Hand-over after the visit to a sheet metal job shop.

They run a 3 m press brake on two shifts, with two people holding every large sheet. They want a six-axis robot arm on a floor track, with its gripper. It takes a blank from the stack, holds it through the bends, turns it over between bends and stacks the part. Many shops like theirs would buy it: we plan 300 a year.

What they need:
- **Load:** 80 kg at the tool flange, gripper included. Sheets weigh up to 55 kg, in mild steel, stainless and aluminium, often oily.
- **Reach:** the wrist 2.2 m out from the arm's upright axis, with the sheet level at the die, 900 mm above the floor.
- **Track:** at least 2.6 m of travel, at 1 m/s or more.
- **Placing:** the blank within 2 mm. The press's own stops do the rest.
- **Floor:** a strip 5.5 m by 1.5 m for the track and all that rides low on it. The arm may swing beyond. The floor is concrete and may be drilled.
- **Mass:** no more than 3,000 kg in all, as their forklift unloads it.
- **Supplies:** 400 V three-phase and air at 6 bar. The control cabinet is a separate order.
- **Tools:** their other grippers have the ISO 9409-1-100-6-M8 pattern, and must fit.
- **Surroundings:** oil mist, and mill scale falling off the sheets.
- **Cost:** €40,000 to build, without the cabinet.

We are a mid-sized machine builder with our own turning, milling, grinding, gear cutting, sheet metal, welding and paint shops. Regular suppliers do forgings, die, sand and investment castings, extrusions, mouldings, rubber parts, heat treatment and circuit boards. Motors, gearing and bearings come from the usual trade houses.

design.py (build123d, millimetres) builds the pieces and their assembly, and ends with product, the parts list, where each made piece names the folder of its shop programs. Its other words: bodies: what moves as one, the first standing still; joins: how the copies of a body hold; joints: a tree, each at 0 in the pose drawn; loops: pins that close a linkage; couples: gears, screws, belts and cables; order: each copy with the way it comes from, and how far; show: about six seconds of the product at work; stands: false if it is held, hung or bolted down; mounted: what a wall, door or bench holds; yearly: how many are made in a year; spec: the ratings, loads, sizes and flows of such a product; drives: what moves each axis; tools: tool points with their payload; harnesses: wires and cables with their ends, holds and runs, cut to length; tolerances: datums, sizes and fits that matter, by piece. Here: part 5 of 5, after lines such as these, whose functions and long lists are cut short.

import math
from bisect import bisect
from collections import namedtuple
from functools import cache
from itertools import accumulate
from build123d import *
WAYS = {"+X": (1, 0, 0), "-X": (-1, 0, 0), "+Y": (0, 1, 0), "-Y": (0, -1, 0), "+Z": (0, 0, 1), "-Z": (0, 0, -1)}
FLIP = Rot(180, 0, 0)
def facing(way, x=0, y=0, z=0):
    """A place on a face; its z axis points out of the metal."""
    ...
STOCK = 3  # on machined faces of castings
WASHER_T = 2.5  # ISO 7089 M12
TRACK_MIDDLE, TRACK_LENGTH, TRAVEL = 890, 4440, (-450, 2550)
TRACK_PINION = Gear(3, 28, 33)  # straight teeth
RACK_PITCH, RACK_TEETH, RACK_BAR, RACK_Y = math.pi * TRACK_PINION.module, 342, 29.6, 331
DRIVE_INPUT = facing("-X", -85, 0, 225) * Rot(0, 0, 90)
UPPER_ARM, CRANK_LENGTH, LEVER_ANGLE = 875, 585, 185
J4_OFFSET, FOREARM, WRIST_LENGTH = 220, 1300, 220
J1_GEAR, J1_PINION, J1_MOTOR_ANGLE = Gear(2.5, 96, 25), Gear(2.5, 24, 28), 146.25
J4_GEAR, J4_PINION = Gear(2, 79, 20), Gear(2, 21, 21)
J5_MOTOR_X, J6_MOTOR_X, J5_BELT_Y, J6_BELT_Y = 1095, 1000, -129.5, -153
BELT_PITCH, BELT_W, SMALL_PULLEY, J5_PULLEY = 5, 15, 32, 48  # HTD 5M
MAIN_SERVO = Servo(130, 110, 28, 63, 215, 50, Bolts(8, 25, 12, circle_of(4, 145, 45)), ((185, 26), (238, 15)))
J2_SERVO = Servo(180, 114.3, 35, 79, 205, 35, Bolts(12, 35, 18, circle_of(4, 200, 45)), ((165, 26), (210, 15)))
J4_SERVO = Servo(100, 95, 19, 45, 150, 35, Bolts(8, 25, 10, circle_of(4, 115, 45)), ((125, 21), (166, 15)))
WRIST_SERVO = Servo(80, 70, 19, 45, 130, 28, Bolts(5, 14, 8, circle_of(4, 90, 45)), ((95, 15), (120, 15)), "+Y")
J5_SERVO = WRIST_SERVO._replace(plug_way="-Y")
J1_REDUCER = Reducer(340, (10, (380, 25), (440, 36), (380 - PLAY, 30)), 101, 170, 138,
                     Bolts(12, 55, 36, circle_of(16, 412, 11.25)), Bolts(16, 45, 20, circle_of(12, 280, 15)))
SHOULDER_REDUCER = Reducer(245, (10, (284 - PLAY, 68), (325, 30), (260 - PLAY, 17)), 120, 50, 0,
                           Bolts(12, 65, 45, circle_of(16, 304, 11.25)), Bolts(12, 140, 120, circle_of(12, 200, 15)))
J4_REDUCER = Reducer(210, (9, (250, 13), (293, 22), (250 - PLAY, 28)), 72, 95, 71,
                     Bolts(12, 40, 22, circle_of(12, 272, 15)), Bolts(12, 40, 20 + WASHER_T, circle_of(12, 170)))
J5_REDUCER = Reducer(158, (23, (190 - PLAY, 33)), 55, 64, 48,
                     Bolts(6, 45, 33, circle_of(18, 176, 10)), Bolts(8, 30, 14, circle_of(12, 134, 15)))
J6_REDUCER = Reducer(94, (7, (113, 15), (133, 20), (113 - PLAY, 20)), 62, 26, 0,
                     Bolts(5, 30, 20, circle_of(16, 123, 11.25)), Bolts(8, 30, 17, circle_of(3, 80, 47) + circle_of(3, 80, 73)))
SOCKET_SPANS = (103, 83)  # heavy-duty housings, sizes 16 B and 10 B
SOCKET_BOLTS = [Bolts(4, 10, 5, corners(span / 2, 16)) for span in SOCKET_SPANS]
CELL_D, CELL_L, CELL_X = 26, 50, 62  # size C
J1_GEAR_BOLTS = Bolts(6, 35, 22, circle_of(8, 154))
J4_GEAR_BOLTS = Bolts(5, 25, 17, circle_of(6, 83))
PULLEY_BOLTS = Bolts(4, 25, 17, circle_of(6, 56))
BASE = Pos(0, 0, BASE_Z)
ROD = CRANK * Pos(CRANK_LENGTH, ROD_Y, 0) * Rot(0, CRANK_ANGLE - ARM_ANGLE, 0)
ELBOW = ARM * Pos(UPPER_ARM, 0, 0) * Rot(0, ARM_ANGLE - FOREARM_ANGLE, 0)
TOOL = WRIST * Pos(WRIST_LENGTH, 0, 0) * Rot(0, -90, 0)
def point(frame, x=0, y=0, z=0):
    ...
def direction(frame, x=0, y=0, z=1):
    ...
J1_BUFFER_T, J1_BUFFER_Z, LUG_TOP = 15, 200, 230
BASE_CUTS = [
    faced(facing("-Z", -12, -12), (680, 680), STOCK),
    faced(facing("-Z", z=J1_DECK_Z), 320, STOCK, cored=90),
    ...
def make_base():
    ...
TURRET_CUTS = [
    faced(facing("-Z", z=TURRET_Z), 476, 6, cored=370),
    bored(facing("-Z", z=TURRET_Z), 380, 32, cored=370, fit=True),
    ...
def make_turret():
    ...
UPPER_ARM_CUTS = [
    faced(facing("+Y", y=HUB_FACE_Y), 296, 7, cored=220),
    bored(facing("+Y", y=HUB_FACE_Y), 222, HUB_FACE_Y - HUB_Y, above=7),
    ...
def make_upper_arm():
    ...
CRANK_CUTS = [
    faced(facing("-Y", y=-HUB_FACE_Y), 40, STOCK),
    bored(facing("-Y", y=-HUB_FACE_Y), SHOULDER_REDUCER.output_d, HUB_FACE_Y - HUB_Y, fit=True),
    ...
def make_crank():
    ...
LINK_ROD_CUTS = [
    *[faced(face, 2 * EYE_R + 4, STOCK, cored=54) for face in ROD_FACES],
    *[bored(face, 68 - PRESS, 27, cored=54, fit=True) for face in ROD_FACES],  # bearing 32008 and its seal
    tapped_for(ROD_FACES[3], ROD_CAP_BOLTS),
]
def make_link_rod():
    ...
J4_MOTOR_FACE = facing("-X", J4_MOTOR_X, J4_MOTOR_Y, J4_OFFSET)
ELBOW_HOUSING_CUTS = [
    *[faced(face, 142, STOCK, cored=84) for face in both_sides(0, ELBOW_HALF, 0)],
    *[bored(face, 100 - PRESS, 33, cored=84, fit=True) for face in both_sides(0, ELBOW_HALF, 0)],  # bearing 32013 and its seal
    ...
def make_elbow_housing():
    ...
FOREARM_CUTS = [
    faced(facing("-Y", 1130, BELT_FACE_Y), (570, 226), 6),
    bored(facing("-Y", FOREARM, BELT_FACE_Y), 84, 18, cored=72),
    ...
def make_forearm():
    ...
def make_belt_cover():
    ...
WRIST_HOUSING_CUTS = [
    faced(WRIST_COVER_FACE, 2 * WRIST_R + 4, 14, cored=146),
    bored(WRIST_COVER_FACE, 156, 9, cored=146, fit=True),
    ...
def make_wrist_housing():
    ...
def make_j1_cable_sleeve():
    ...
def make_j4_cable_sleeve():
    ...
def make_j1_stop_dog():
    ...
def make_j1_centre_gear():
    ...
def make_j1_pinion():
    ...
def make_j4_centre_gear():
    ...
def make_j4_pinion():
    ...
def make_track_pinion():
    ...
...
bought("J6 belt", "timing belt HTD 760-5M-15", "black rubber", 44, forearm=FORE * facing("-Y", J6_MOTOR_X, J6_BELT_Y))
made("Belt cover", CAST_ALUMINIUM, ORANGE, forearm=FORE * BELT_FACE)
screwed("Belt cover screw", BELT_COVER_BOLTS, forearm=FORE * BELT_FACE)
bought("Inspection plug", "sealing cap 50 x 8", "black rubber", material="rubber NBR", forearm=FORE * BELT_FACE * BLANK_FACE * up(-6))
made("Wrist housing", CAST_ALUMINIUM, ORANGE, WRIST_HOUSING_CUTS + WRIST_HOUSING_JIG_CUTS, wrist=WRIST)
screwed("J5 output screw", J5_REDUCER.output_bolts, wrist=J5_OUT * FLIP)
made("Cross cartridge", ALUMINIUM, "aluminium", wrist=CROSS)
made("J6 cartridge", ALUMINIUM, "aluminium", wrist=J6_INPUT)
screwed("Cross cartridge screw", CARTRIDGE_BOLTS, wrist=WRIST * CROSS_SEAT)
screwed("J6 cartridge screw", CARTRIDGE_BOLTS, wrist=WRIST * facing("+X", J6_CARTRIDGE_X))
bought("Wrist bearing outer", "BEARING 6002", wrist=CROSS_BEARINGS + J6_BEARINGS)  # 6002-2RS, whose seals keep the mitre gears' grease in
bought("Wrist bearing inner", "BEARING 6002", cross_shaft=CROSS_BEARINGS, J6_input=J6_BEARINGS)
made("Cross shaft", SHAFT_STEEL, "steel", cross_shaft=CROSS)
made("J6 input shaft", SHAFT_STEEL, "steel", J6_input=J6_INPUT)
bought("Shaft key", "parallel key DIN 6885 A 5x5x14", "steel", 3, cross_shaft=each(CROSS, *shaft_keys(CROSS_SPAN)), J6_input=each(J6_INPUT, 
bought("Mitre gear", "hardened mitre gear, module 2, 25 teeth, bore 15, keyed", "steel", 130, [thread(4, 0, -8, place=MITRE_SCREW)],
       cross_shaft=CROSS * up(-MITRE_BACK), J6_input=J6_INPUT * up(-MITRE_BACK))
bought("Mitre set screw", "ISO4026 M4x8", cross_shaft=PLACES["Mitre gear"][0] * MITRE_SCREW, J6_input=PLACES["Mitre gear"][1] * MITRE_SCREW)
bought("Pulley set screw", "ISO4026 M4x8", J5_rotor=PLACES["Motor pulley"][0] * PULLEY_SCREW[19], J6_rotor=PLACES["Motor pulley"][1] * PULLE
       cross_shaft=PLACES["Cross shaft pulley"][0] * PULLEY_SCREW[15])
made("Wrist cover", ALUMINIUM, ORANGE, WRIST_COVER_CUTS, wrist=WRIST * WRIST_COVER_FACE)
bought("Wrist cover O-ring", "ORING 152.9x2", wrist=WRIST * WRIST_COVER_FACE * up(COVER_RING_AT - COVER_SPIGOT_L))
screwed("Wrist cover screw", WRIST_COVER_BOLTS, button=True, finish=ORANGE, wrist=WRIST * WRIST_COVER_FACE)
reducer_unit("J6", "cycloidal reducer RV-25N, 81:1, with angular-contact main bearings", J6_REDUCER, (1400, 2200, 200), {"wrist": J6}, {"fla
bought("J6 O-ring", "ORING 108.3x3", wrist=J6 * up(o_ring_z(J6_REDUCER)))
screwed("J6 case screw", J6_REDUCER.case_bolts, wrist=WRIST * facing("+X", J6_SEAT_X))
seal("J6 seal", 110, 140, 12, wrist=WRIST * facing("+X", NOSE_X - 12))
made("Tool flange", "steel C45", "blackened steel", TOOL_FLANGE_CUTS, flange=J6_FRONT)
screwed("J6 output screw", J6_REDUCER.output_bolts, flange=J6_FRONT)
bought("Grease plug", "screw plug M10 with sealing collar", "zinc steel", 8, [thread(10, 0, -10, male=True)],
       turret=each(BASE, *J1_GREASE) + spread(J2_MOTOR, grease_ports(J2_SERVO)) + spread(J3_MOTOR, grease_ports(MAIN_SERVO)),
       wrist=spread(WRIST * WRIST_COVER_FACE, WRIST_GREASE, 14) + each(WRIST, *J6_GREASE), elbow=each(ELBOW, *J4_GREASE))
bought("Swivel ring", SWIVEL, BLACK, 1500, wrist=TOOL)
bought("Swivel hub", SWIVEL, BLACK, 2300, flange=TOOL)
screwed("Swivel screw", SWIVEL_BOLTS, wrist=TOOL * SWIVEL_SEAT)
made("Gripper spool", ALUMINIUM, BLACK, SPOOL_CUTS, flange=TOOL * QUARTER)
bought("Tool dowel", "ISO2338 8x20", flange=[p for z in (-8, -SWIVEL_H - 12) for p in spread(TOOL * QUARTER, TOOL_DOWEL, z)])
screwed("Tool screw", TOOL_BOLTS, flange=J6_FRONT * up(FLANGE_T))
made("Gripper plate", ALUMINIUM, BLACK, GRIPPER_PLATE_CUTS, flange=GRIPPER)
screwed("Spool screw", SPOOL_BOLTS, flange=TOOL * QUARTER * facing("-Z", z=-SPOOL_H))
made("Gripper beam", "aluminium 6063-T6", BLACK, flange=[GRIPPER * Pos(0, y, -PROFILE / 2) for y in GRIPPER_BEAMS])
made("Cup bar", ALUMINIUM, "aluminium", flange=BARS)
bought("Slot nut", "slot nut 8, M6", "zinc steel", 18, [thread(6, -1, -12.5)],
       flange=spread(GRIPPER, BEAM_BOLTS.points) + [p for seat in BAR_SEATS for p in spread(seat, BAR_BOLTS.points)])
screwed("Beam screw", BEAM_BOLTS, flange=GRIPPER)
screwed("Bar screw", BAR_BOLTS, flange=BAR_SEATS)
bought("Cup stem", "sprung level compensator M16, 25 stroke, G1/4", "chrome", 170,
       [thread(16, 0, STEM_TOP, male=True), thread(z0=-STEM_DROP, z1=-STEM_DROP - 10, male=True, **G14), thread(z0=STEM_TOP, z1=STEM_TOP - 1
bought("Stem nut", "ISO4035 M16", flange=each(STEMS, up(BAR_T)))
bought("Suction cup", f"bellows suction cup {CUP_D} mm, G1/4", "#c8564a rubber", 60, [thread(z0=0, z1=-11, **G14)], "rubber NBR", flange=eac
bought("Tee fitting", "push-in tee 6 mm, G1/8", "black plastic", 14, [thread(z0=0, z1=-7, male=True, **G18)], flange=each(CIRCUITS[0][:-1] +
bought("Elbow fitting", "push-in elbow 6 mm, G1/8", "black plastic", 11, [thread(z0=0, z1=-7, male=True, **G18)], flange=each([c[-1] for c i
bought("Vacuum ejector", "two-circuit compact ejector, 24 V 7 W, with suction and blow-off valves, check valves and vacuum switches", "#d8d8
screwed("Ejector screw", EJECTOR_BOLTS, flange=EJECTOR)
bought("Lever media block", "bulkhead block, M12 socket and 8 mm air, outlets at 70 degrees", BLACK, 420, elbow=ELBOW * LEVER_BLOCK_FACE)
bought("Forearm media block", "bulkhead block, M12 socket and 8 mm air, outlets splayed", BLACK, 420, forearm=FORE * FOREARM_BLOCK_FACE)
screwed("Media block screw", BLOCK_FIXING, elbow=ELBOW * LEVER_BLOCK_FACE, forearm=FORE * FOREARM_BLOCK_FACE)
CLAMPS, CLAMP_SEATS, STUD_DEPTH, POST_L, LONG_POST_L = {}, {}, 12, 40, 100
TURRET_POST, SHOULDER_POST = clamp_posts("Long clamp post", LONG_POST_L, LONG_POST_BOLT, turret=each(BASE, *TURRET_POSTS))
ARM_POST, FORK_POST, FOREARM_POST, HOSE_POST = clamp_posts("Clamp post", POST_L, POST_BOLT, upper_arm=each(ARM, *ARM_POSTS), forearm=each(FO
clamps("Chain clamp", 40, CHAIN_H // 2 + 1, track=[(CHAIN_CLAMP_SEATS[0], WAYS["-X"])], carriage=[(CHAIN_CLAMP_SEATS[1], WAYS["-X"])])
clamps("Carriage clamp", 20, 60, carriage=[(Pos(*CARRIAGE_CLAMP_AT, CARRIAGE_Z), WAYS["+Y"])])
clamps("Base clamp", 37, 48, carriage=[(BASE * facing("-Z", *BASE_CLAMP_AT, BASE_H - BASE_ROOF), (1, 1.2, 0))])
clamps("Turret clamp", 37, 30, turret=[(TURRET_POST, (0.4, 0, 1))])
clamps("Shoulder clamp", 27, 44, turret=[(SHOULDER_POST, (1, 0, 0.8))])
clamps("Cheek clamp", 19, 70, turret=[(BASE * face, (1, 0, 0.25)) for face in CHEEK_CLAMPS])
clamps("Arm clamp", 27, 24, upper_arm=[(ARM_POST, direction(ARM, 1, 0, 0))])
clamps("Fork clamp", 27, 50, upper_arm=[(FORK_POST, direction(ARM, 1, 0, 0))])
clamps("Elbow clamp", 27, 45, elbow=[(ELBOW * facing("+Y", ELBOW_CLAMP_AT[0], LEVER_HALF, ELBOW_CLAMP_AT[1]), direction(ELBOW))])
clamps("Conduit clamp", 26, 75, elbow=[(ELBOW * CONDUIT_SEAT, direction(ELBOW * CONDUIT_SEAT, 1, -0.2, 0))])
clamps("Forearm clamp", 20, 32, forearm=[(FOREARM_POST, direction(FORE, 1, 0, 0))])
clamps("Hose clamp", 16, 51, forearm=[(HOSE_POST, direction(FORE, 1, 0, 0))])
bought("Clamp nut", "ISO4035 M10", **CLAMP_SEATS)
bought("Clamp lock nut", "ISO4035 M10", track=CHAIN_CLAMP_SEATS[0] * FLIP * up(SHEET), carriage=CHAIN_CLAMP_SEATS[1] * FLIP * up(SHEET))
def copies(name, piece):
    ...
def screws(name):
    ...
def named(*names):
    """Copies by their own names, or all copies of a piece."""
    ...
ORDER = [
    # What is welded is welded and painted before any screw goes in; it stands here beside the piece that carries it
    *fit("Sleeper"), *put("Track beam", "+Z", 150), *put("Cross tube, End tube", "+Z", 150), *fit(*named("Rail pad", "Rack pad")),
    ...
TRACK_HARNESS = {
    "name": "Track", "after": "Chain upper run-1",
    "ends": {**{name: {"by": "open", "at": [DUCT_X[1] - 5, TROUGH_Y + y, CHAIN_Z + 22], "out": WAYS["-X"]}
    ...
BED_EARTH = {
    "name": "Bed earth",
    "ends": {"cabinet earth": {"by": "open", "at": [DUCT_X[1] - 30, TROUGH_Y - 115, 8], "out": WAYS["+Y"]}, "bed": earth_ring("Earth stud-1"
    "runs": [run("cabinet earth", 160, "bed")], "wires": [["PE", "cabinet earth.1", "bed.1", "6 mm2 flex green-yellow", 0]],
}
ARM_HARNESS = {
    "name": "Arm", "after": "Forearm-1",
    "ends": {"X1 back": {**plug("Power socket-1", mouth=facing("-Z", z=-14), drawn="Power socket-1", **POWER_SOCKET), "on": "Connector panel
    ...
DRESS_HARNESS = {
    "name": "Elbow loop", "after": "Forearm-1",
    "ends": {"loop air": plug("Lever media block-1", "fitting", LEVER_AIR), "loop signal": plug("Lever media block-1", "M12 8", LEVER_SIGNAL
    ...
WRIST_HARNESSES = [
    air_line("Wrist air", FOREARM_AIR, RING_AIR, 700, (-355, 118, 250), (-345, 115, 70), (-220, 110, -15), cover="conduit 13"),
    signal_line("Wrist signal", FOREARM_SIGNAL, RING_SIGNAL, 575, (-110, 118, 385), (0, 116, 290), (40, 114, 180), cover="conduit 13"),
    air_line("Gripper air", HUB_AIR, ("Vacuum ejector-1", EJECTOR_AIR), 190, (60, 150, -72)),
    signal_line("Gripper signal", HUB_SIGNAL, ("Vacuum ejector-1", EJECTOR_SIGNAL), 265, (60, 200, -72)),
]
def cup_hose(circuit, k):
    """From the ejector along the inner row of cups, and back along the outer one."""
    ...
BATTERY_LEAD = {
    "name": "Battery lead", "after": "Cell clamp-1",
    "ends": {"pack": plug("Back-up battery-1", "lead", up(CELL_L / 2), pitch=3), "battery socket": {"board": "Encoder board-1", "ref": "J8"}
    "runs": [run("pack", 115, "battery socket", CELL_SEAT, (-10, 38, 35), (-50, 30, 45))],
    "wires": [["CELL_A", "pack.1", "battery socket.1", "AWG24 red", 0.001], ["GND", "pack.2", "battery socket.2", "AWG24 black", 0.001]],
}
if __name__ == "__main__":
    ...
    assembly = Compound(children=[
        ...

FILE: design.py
        *copies("Buffer post", make_buffer_post()),  # Buffer post
        *copies("Levelling screw", hexagon_screw(16, 40, 24, 10)),  # Levelling screw
        *copies("Guide rail", make_guide_rail()),  # Guide rail
        *screws("Rail screw"),  # Rail screw
        *copies("Rack", make_rack()),  # Rack
        *screws("Rack screw"),  # Rack screw
        *copies("Deck sheet", make_deck_sheet()),  # Deck sheet
        *screws("Deck screw"),  # Deck screw
        *copies("End plate", make_end_plate()),  # End plate
        *screws("End plate screw"),  # End plate screw
        *copies("Track buffer", buffer(100, 100, 12, 35)),  # Track buffer
        *copies("Rail cover", make_rail_cover()),  # Rail cover
        *screws("Rail cover screw"),  # Rail cover screw
        *copies("Cover end cap", make_cover_end_cap()),  # Cover end cap
        *screws("End cap screw"),  # End cap screw
        *copies("Chain trough", make_chain_trough()),  # Chain trough
        *copies("Cable duct", make_cable_duct()),  # Cable duct
        *copies("Lid nut", make_lid_nut()),  # Lid nut
        *screws("Trough screw"),  # Trough screw
        *copies("Duct lid", make_duct_lid()),  # Duct lid
        *screws("Lid screw"),  # Lid screw
        *copies("Chain lower run", chain_run(Keep.BOTTOM)),  # Chain lower run
        *copies("Chain upper run", chain_run(Keep.TOP)),  # Chain upper run
        *screws("Chain screw"),  # Chain screw
        *copies("Chain nut", nut(6, 10, 5.2)),  # Chain nut
        *copies("Guide block", make_guide_block()),  # Guide block
        *copies("Carriage plate", make_carriage_plate()),  # Carriage plate
        *copies("Striker", make_striker()),  # Striker
        *screws("Striker screw"),  # Striker screw
        *screws("Block screw"),  # Block screw
        *copies("Riser plate", make_riser_plate()),  # Riser plate
        *screws("Riser screw"),  # Riser screw
        *copies("Track gearbox", make_track_gearbox()),  # Track gearbox
        *copies("Track gearbox output", make_gearbox_output()),  # Track gearbox output
        *copies("Track gearbox input", make_gearbox_input()),  # Track gearbox input
        *screws("Gearbox screw"),  # Gearbox screw
        *copies("Drive plate", make_drive_plate()),  # Drive plate
        *copies("Drive plate washer", ring(13, 24, WASHER_T)),  # Drive plate washer
        *screws("Drive plate screw"),  # Drive plate screw
        *copies("Rack oiler", make_rack_oiler()),  # Rack oiler
        *copies("Track pinion", make_track_pinion()),  # Track pinion
        *copies("Track pinion washer", ring(17.5, 56, 5)),  # Track pinion washer
        *screws("Track pinion screw"),  # Track pinion screw
        *copies("Motor guard", make_motor_guard()),  # Motor guard
        *screws("Guard screw"),  # Guard screw
        *copies("Cable tray", make_cable_tray()),  # Cable tray
        *copies("Tray end", make_tray_end()),  # Tray end
        *screws("Tray screw"),  # Tray screw
        *copies("Chain shoe", make_chain_shoe()),  # Chain shoe
        *screws("Shoe screw"),  # Shoe screw
        *copies("Shoe nut", nut(6, 10, 5.2)),  # Shoe nut
        *copies("Base", make_base()),  # Base
        *copies("Base dowel", dowel(16, 40)),  # Base dowel
        *copies("Diamond pin", make_diamond_pin()),  # Diamond pin
        *screws("Base screw"),  # Base screw
        *copies("Stop buffer", buffer(50, 48, 16, 20)),  # Stop buffer
        *copies("J1 buffer", buffer(40, J1_BUFFER_T, 8, 10)),  # J1 buffer
        *copies("Panel gasket", make_panel_gasket()),  # Panel gasket
        *copies("Connector panel", make_connector_panel()),  # Connector panel
        *copies("Battery panel", make_battery_panel()),  # Battery panel
        *screws("Panel screw"),  # Panel screw
        *copies("Power socket", bulkhead_socket(SOCKET_SPANS[0], SOCKET_BOLTS[0])),  # Power socket
        *screws("Power socket screw"),  # Power socket screw
        *copies("Signal socket", bulkhead_socket(SOCKET_SPANS[1], SOCKET_BOLTS[1])),  # Signal socket
        *screws("Signal socket screw"),  # Signal socket screw
        *copies("Earth stud", make_earth_stud()),  # Earth stud
        *copies("Air coupling", make_air_coupling()),  # Air coupling
        *copies("Air coupling nut", nut(16, 24, 8)),  # Air coupling nut
        *copies("Board standoff", make_standoff()),  # Board standoff
        *copies("Encoder board", make_encoder_board()),  # Encoder board
        *screws("Board screw"),  # Board screw
        *copies("Back-up battery", make_battery()),  # Back-up battery
        *copies("Cell spacer", ring(4.3, 8, CELL_D)),  # Cell spacer
        *copies("Cell clamp", make_cell_clamp()),  # Cell clamp
        *screws("Cell clamp screw"),  # Cell clamp screw
        *copies("Turret", make_turret()),  # Turret
        *copies("J1 reducer case", reducer_case(J1_REDUCER, o_ring_groove=True)),  # J1 reducer case
        *copies("J1 reducer output", reducer_carrier(J1_REDUCER)),  # J1 reducer output
        *copies("J1 reducer input", hollow_input(J1_REDUCER, J1_INPUT_TOP, J1_GEAR_BOLTS)),  # J1 reducer input
        *copies("J1 O-ring", o_ring(375.3, 3)),  # J1 O-ring
        *screws("J1 case screw"),  # J1 case screw
        *screws("J1 output screw"),  # J1 output screw
        *copies("J1 centre gear", make_j1_centre_gear()),  # J1 centre gear
        *screws("J1 gear screw"),  # J1 gear screw
        *copies("J1 pinion", make_j1_pinion()),  # J1 pinion
        *copies("J1 pinion washer", ring(11, 34, 3)),  # J1 pinion washer
        *screws("J1 pinion screw"),  # J1 pinion screw
        *copies("J1 cable sleeve", make_j1_cable_sleeve()),  # J1 cable sleeve
        *copies("J1 sleeve O-ring", o_ring(96.9, 2)),  # J1 sleeve O-ring
        *copies("J1 face O-ring", o_ring(144, 3)),  # J1 face O-ring
        *screws("J1 sleeve screw"),  # J1 sleeve screw
        *copies("J1 seal", lip_seal(100, 120, 10)),  # J1 seal
        *copies("Brush grommet", make_brush_grommet()),  # Brush grommet
        *copies("J1 stop dog", make_j1_stop_dog()),  # J1 stop dog
        *copies("Dog screw", set_screw(10, 20)),  # Dog screw
        *copies("Main motor", servo_case(MAIN_SERVO)),  # Main motor
        *copies("Main motor rotor", servo_rotor(MAIN_SERVO)),  # Main motor rotor
        *copies("J2 motor", servo_case(J2_SERVO)),  # J2 motor
        *copies("J2 motor rotor", servo_rotor(J2_SERVO)),  # J2 motor rotor
        *copies("Shoulder reducer case", reducer_case(SHOULDER_REDUCER, o_ring_groove=True)),  # Shoulder reducer case
        *copies("Shoulder reducer output", reducer_carrier(SHOULDER_REDUCER)),  # Shoulder reducer output
        *copies("Shoulder reducer input", keyed_input(SHOULDER_REDUCER, 158, MAIN_SERVO.shaft_d, 58)),  # Shoulder reducer input
        *copies("J2 reducer input", keyed_input(SHOULDER_REDUCER, 163, J2_SERVO.shaft_d, 75)),  # J2 reducer input
        *copies("Shoulder O-ring", o_ring(255.3, 3)),  # Shoulder O-ring
        *screws("Shoulder output screw"),  # Shoulder output screw
        *copies("Shoulder cover", make_shoulder_cover()),  # Shoulder cover
        *copies("J2 cover", make_j2_cover()),  # J2 cover
        *screws("Shoulder case screw"),  # Shoulder case screw
        *copies("Upper arm", make_upper_arm()),  # Upper arm
        *copies("Crank", make_crank()),  # Crank
        *copies("Link rod", make_link_rod()),  # Link rod
        *copies("Elbow housing", make_elbow_housing()),  # Elbow housing
        *copies("Rod bearing cup", taper_bearing(40, 68, 19, inner=False)),  # Rod bearing cup
        *copies("Rod bearing cone", taper_bearing(40, 68, 19, inner=True)),  # Rod bearing cone
        *copies("Rod seal", lip_seal(50, 68, 7)),  # Rod seal
        *copies("Crank pin", make_crank_pin()),  # Crank pin
        *copies("Lever pin", make_lever_pin()),  # Lever pin
        *screws("Pin screw"),  # Pin screw
        *copies("Crank spacer", make_crank_spacer()),  # Crank spacer
        *copies("Lever spacer", make_lever_spacer()),  # Lever spacer
        *copies("Pin lock nut", lock_nut(35, 52, 8)),  # Pin lock nut
        *copies("Rod cap", make_rod_cap()),  # Rod cap
        *screws("Rod cap screw"),  # Rod cap screw
        *copies("Elbow bearing cup", taper_bearing(65, 100, 23, inner=False)),  # Elbow bearing cup
        *copies("Elbow bearing cone", taper_bearing(65, 100, 23, inner=True)),  # Elbow bearing cone
        *copies("Elbow seal", lip_seal(80, 100, 8)),  # Elbow seal
        *copies("Elbow journal", make_elbow_journal()),  # Elbow journal
        *copies("Tie rod", make_tie_rod()),  # Tie rod
        *copies("Tie rod washer", ring(21, 37, 3)),  # Tie rod washer
        *copies("Tie rod nut", make_tie_rod_nut()),  # Tie rod nut
        *copies("Journal ring nut", lock_nut(75, 98, 13)),  # Journal ring nut
        *copies("Elbow cap", make_elbow_cap()),  # Elbow cap
        *screws("Elbow cap screw"),  # Elbow cap screw
        *copies("J4 reducer case", reducer_case(J4_REDUCER, o_ring_groove=True)),  # J4 reducer case
        *copies("J4 reducer output", reducer_carrier(J4_REDUCER)),  # J4 reducer output
        *copies("J4 reducer input", hollow_input(J4_REDUCER, J4_INPUT_TOP, J4_GEAR_BOLTS)),  # J4 reducer input
        *copies("J4 O-ring", o_ring(245.3, 3)),  # J4 O-ring
        *screws("J4 case screw"),  # J4 case screw
        *copies("J4 centre gear", make_j4_centre_gear()),  # J4 centre gear
        *screws("J4 gear screw"),  # J4 gear screw
        *copies("J4 motor", servo_case(J4_SERVO)),  # J4 motor
        *copies("J4 motor rotor", servo_rotor(J4_SERVO)),  # J4 motor rotor
        *copies("J4 pinion", make_j4_pinion()),  # J4 pinion
        *copies("J4 pinion washer", ring(8.4, 24, 2)),  # J4 pinion washer
        *screws("J4 pinion screw"),  # J4 pinion screw
        *screws("Track motor screw"),  # Track motor screw
        *screws("J1 motor screw"),  # J1 motor screw
        *screws("J2 motor screw"),  # J2 motor screw
        *screws("Shoulder motor screw"),  # Shoulder motor screw
        *screws("J4 motor screw"),  # J4 motor screw
        *copies("J4 seal", lip_seal(65, 85, 10)),  # J4 seal
        *copies("Forearm flange", make_forearm_flange()),  # Forearm flange
        *copies("J4 output washer", ring(13, 24, WASHER_T)),  # J4 output washer
        *screws("J4 output screw"),  # J4 output screw
        *copies("J4 cable sleeve", make_j4_cable_sleeve()),  # J4 cable sleeve
        *copies("J4 sleeve O-ring", o_ring(61.9, 2)),  # J4 sleeve O-ring
        *copies("J4 face O-ring", o_ring(78, 3)),  # J4 face O-ring
        *screws("J4 sleeve screw"),  # J4 sleeve screw
        *copies("Forearm", make_forearm()),  # Forearm
        *screws("Forearm screw"),  # Forearm screw
        *copies("J5 reducer case", reducer_case(J5_REDUCER)),  # J5 reducer case
        *copies("J5 reducer output", reducer_carrier(J5_REDUCER, through_shaft=True)),  # J5 reducer output
        *copies("J5 reducer input", hollow_input(J5_REDUCER, J5_INPUT_TOP, PULLEY_BOLTS, through_shaft=True)),  # J5 reducer input
        *screws("J5 case screw"),  # J5 case screw
        *copies("J5 pulley", make_j5_pulley()),  # J5 pulley
        *screws("J5 pulley screw"),  # J5 pulley screw
        *copies("J5 motor", servo_case(J5_SERVO)),  # J5 motor
        *copies("J6 motor", servo_case(WRIST_SERVO)),  # J6 motor
        *copies("Wrist motor rotor", servo_rotor(WRIST_SERVO)),  # Wrist motor rotor
        *copies("Motor plate", make_motor_plate()),  # Motor plate
        *screws("J5 motor screw"),  # J5 motor screw
        *screws("J6 motor screw"),  # J6 motor screw
        *screws("Motor plate screw"),  # Motor plate screw
        *copies("Motor pulley", flanged_pulley(19)),  # Motor pulley
        *copies("Cross shaft pulley", flanged_pulley(15)),  # Cross shaft pulley
        *copies("J5 belt", timing_belt(FOREARM - J5_MOTOR_X, J5_PULLEY)),  # J5 belt
        *copies("J6 belt", timing_belt(FOREARM - J6_MOTOR_X, SMALL_PULLEY)),  # J6 belt
        *copies("Belt cover", make_belt_cover()),  # Belt cover
        *screws("Belt cover screw"),  # Belt cover screw
        *copies("Inspection plug", dowel(51.4, 8)),  # Inspection plug
        *copies("Wrist housing", make_wrist_housing()),  # Wrist housing
        *screws("J5 output screw"),  # J5 output screw
        *copies("Cross cartridge", make_cross_cartridge()),  # Cross cartridge
        *copies("J6 cartridge", make_j6_cartridge()),  # J6 cartridge
        *screws("Cross cartridge screw"),  # Cross cartridge screw
        *screws("J6 cartridge screw"),  # J6 cartridge screw
        *copies("Wrist bearing outer", ring(20.44, 32, 9)),  # Wrist bearing outer
        *copies("Wrist bearing inner", ring(15, 20.4, 9)),  # Wrist bearing inner
        *copies("Cross shaft", make_cross_shaft()),  # Cross shaft
        *copies("J6 input shaft", make_j6_input_shaft()),  # J6 input shaft
        *copies("Shaft key", make_shaft_key()),  # Shaft key
        *copies("Mitre gear", make_mitre_gear()),  # Mitre gear
        *copies("Mitre set screw", set_screw(4, 8)),  # Mitre set screw
        *copies("Pulley set screw", set_screw(4, 8)),  # Pulley set screw
        *copies("Wrist cover", make_wrist_cover()),  # Wrist cover
        *copies("Wrist cover O-ring", o_ring(152.9, 2)),  # Wrist cover O-ring
        *screws("Wrist cover screw"),  # Wrist cover screw
        *copies("J6 reducer case", reducer_case(J6_REDUCER, o_ring_groove=True)),  # J6 reducer case
        *copies("J6 reducer output", reducer_carrier(J6_REDUCER)),  # J6 reducer output
        *copies("J6 reducer input", keyed_input(J6_REDUCER, 80, 15, 29)),  # J6 reducer input
        *copies("J6 O-ring", o_ring(108.3, 3)),  # J6 O-ring
        *screws("J6 case screw"),  # J6 case screw
        *copies("J6 seal", lip_seal(110, 140, 12)),  # J6 seal
        *copies("Tool flange", make_tool_flange()),  # Tool flange
        *screws("J6 output screw"),  # J6 output screw
        *copies("Grease plug", make_grease_plug()),  # Grease plug
        *copies("Swivel ring", make_swivel_ring()),  # Swivel ring
        *copies("Swivel hub", make_swivel_hub()),  # Swivel hub
        *screws("Swivel screw"),  # Swivel screw
        *copies("Gripper spool", make_gripper_spool()),  # Gripper spool
        *copies("Tool dowel", dowel(8, 20)),  # Tool dowel
        *screws("Tool screw"),  # Tool screw
        *copies("Gripper plate", make_gripper_plate()),  # Gripper plate
        *screws("Spool screw"),  # Spool screw
        *copies("Gripper beam", make_gripper_beam()),  # Gripper beam
        *copies("Cup bar", make_cup_bar()),  # Cup bar
        *copies("Slot nut", make_slot_nut()),  # Slot nut
        *screws("Beam screw"),  # Beam screw
        *screws("Bar screw"),  # Bar screw
        *copies("Cup stem", make_cup_stem()),  # Cup stem
        *copies("Stem nut", nut(16, 24, 8)),  # Stem nut

        *copies("Suction cup", make_suction_cup()),  # Suction cup
        *copies("Tee fitting", push_in_fitting(tee=True)),  # Tee fitting
        *copies("Elbow fitting", push_in_fitting(tee=False)),  # Elbow fitting
        *copies("Vacuum ejector", make_ejector()),  # Vacuum ejector
        *screws("Ejector screw"),  # Ejector screw
        *copies("Lever media block", media_block(LEVER_PORT_ANGLES)),  # Lever media block
        *copies("Forearm media block", media_block(FOREARM_PORT_ANGLES)),  # Forearm media block
        *screws("Media block screw"),  # Media block screw
        *copies("Long clamp post", hexagon_spacer(LONG_POST_L)),  # Long clamp post
        *screws("Long clamp post screw"),  # Long clamp post screw
        *copies("Clamp post", hexagon_spacer(POST_L)),  # Clamp post
        *screws("Clamp post screw"),  # Clamp post screw
        *copies("Chain clamp", cable_clamp(*CLAMPS["Chain clamp"])),  # Chain clamp
        *copies("Clamp nut", nut(10, 16, 5)),  # Clamp nut
        *copies("Clamp lock nut", nut(10, 16, 5)),  # Clamp lock nut
        *copies("Carriage clamp", cable_clamp(*CLAMPS["Carriage clamp"])),  # Carriage clamp
        *copies("Base clamp", cable_clamp(*CLAMPS["Base clamp"])),  # Base clamp
        *copies("Turret clamp", cable_clamp(*CLAMPS["Turret clamp"])),  # Turret clamp
        *copies("Shoulder clamp", cable_clamp(*CLAMPS["Shoulder clamp"])),  # Shoulder clamp
        *copies("Cheek clamp", cable_clamp(*CLAMPS["Cheek clamp"])),  # Cheek clamp
        *copies("Arm clamp", cable_clamp(*CLAMPS["Arm clamp"])),  # Arm clamp
        *copies("Fork clamp", cable_clamp(*CLAMPS["Fork clamp"])),  # Fork clamp
        *copies("Elbow clamp", cable_clamp(*CLAMPS["Elbow clamp"])),  # Elbow clamp
        *copies("Conduit clamp", cable_clamp(*CLAMPS["Conduit clamp"])),  # Conduit clamp
        *copies("Forearm clamp", cable_clamp(*CLAMPS["Forearm clamp"])),  # Forearm clamp
        *copies("Hose clamp", cable_clamp(*CLAMPS["Hose clamp"])),  # Hose clamp
    ])


def hinge(name, on, moves, place, ends=None):
    """A hinge about the place's z axis."""
    return {"name": name, "type": "hinge", "on": on, "moves": moves, "at": point(place), "axis": direction(place), **({"range": ends} if ends else {})}


def geared(follows, drive, ratio, *between, **how):
    return {"follows": follows, "drive": drive, "ratio": ratio, "between": between, **how}


def reduced(follows, drive, ratio, name):
    return geared(follows, drive, ratio, f"{name} reducer input-1", f"{name} reducer output-1", unit=True)


def joined(kind, names, others):
    """Each copy to the other in the same place of its list, or all to one."""
    names, others = named(*names.split(", ")), named(*others.split(", "))
    return [[name, others[k * len(others) // len(names)], kind] for k, name in enumerate(names)]


def fits(cuts, position=0.05, register=0.05):
    """Bores that fit: grade 7 from the boring head, grade 8 where they are milled round.
    Where two lie on one axis, the second set-up is zeroed on the bore that the first has cut; register is the band for the casting's first bore."""
    bores = [{"at": point(place, z=-cut.depth / 2), "d": cut.d, "size": "H8" if cut.d > 100 else "JS7" if cut.d % 1 else "H7", "position": position}
             for cut in cuts if cut.fit and cut.depth > STOCK for place in cut.places]
    return {"features": [{**bores[0], "position": register}, *bores[1:]]}


product = {
    "name": "Six-axis press brake tending robot arm on a floor track",
    "yearly": 300,
    "pieces": PIECES,
    "bodies": BODIES,
    "stands": False,
    "mounted": named("Sleeper"),
    # Screws go in with thread lock, which seals those that reach a grease room, and motor flanges with flange sealant; neither is drawn
    "joins": [
        # MAG fillet welds
        *joined("weld", "Sleeper, Cross tube, End tube, Rail pad", "Track beam-1"), *joined("weld", "Sleeper, Cross tube, End tube, Rack pad", "Track beam-2"),
        *joined("weld", "Cover post", "Track beam"), *[[post, sleeper, "weld"] for post, sleeper in zip(named("Trough post"), named("Sleeper"))],
        *joined("weld", "Buffer post", "End tube"), *joined("weld", "Tray end", "Cable tray"),
        # Stud welds
        *joined("weld", "Earth stud", "Sleeper-8, Connector panel"),
        # Press fits
        *joined("press", "Lid nut", "Cable duct"),
        *joined("press", "Base dowel, Diamond pin", "Riser plate"), *joined("press", "Tool dowel", "Tool flange, Gripper spool"),
        *joined("press", "J1 seal", "Turret"), *joined("press", "Brush grommet", "J1 cable sleeve"),
        *joined("press", "Rod bearing cup, Rod seal", "Link rod"), *joined("press", "Elbow bearing cup, Elbow seal, J4 seal", "Elbow housing"),
        *joined("press", "Wrist bearing outer", "Cross cartridge, J6 cartridge"), *joined("press", "J6 seal", "Wrist housing"),
        *joined("press", "Inspection plug", "Belt cover"), *joined("clamp", "Back-up battery", "Cell clamp"),  # the strap squeezes the pack's foam sleeve
    ],
    "joints": [
        {"name": "track", "type": "slide", "on": "track", "moves": "carriage", "at": point(BASE), "axis": WAYS["+X"], "range": TRAVEL},
        hinge("J1", "carriage", "turret", J1, (-75, 255)),  # 165 each way from facing the press
        # J2 and J3 reach their ends only together: the controller keeps J2 - J3 from -37 to 77, inside the arm's buffer
        hinge("J2", "turret", "upper arm", J3, (-52, 108)),
        hinge("J3", "turret", "crank", J3, (-86, 54)),
        hinge("elbow pivot", "upper arm", "elbow", ELBOW * facing("-Y")),
        hinge("crank pin", "crank", "rod", ROD * facing("-Y")),
        hinge("J4", "elbow", "forearm", J4_FRONT, (-180, 180)),
        hinge("J5", "forearm", "wrist", J5, (-66, 174)),  # 120 each way from straight
        hinge("J6", "wrist", "flange", J6_FRONT, (-360, 360)),
        hinge("track pinion", "carriage", "track pinion", DRIVE),
        hinge("track rotor", "carriage", "track rotor", DRIVE * DRIVE_INPUT),
        hinge("J1 gear", "turret", "J1 gear", J1),
        hinge("J1 rotor", "turret", "J1 rotor", J1_SHAFT),
        hinge("J2 rotor", "turret", "J2 rotor", J2_MOTOR * FLIP),
        hinge("J3 rotor", "turret", "J3 rotor", J3_MOTOR),
        hinge("J4 gear", "elbow", "J4 gear", J4_FRONT),
        hinge("J4 rotor", "elbow", "J4 rotor", ELBOW * J4_MOTOR_FACE * FLIP),
        hinge("J5 input", "forearm", "J5 input", J5),
        hinge("J5 rotor", "forearm", "J5 rotor", J5_SHAFT * FLIP),
        hinge("J6 input", "wrist", "J6 input", J6_INPUT),
        hinge("cross shaft", "wrist", "cross shaft", CROSS),
        hinge("J6 rotor", "forearm", "J6 rotor", J6_SHAFT_AT * FLIP),
    ],
    "loops": [{"between": ["rod", "elbow"], "at": point(ROD, UPPER_ARM), "axis": WAYS["-Y"]}],

    "couples": [
        geared("track pinion", "track", 360 / (RACK_PITCH * TRACK_PINION.teeth), "Track pinion-1", "Rack-1"),
        geared("track rotor", "track pinion", 10, "Track gearbox input-1", "Track gearbox output-1", unit=True),
        reduced("J1 gear", "J1", -35.6, "J1"),
        geared("J1 rotor", "J1 gear", -J1_GEAR.teeth / J1_PINION.teeth, "J1 pinion-1", "J1 centre gear-1"),
        geared("J2 rotor", "J2", 185, "J2 reducer input-1", "Shoulder reducer output-2", unit=True),
        reduced("J3 rotor", "J3", 185, "Shoulder"),
        reduced("J4 gear", "J4", 33.6, "J4"),
        geared("J4 rotor", "J4 gear", -J4_GEAR.teeth / J4_PINION.teeth, "J4 pinion-1", "J4 centre gear-1"),
        reduced("J5 input", "J5", 120, "J5"),
        {"follows": "J5 rotor", "drive": "J5 input", "between": ["Motor pulley-1", "J5 pulley-1"], "belt": "J5 belt-1"},
        reduced("J6 input", "J6", 81, "J6"),
        geared("cross shaft", "J6 input", -1, "Mitre gear-1", "Mitre gear-2"),
        {"follows": "J6 rotor", "drive": "cross shaft", "between": ["Motor pulley-2", "Cross shaft pulley-1"], "belt": "J6 belt-1"},
    ],
    # Motor torque x ratio x efficiency, and nearly three times that at peak; J2, and J5's peak, are held to what their reducers bear.
    # Rod and crank lead the forearm's moment to J3: with the full payload J2 holds 2900 N m at most, and J3 1800.
    # The payload is gripper and sheet together. With the sheet on the cups, 520 from J5, and the tool's axis level, J4 and J5 hold 400 N m.
    "drives": [
        {"joint": "track", "by": ["Main motor-1", "Main motor rotor-1"], "rated": 3400, "peak": 9000, "speed": 1200, "brake": True},
        {"joint": "J1", "by": ["Main motor-2", "Main motor rotor-2"], "rated": 1900, "peak": 5400, "speed": 110, "brake": True},
        {"joint": "J2", "by": ["J2 motor-1", "J2 motor rotor-1"], "rated": 3100, "peak": 7800, "speed": 95, "brake": True},
        {"joint": "J3", "by": ["Main motor-3", "Main motor rotor-3"], "rated": 2500, "peak": 7000, "speed": 100, "brake": True},
        {"joint": "J4", "by": ["J4 motor-1", "J4 motor rotor-1"], "rated": 490, "peak": 1400, "speed": 160, "brake": True},
        {"joint": "J5", "by": ["J5 motor-1", "Wrist motor rotor-1"], "rated": 440, "peak": 1070, "speed": 150, "brake": True},
        {"joint": "J6", "by": ["J6 motor-1", "Wrist motor rotor-2"], "rated": 200, "peak": 580, "speed": 220, "brake": True, "with": "J5"},
    ],
    "tools": [{"on": "Tool flange-1", "at": point(TOOL), "payload_kg": 80}],
    # The controller stands in a cabinet of its own, and its cables come in at the end of the duct.
    # Rails, all from the cabinet: 400 V three-phase from seven servo drives (J2 11 A, 27 A peak; J1, J3, track 8.7 A, 26 A peak;
    #   J4 2.8 A, 8.4 A peak; J5, J6 1.9 A, 5.7 A peak); 24 V 6.3 A for the brakes; 5 V 1.1 A for the encoders; 24 V 0.3 A for the gripper; air at 6 bar.
    #   3.6 V 1 mA from the back-up battery in the base keeps the arm's encoders counting while the rest is off; the track's has its battery on drive 7.
    # Motors and brakes J1 to J6: drive and brake output of that axis, socket X1, one cable each to plugs M1 to M6.
    # Encoders J1 to J6: that drive's RS-485 input, socket X2, encoder board (E0), one cable each from E1 to E6 to plugs B1 to B6.
    # Their screens: drain wires to the board's screen plane, its plated holes and brass spacers, the panel and the earthed base.
    # Track motor, brake and encoder: drive 7, cables of their own through the chain to plugs M7 and B7.
    # Ejector valves and vacuum switches: four outputs (suck and blow off) and two inputs, socket X2, lever block, elbow loop, forearm block, feed-through.
    # Earth: a core to each motor's frame, and 6 mm2 from the cabinet to the studs on the bed and the base. The fuses are in the cabinet.
    # The stop buttons are on the cabinet and the pendant: they cut the drives and let the brakes fall in. There is no fan.
    "harnesses": [TRACK_HARNESS, BED_EARTH, ARM_HARNESS, DRESS_HARNESS, *WRIST_HARNESSES, BATTERY_LEAD, *[cup_hose(c, k) for c in (0, 1) for k in range(6)]],
    "order": ORDER,
    "tolerances": {
        "Base": fits(BASE_CUTS), "Turret": fits(TURRET_CUTS, 0.1, 0.1), "Upper arm": fits(UPPER_ARM_CUTS, 0.1, 0.15), "Crank": fits(CRANK_CUTS, 0.06, 0.15),
        "Link rod": fits(LINK_ROD_CUTS), "Elbow housing": fits(ELBOW_HOUSING_CUTS), "Forearm": fits(FOREARM_CUTS), "Wrist housing": fits(WRIST_HOUSING_CUTS),
    },
    "show": [
        {"move": {"J2": -5}, "seconds": 0.6},
        {"move": {"J2": 40, "J3": 14, "J5": -14}, "seconds": 1},
        {"move": {"track": 1700, "J1": 90, "J2": 48, "J3": 10, "J5": -10, "J6": 90}, "seconds": 1.8},
        {"move": {"J2": 26, "J3": 12, "J5": -12}, "seconds": 0.7},
        {"move": {"J2": 24, "J3": 26, "J5": 19}, "seconds": 0.9},
        {"move": {"J2": 55, "J3": 8, "J4": 180, "J5": -64}, "seconds": 1.3},
        {"move": {"track": 0, "J1": 0, "J2": 0, "J3": 0, "J4": 0, "J5": 0, "J6": 0}, "seconds": 1.8},
    ],
    "spec": {"grams": 2300000, "volts": 400},
}
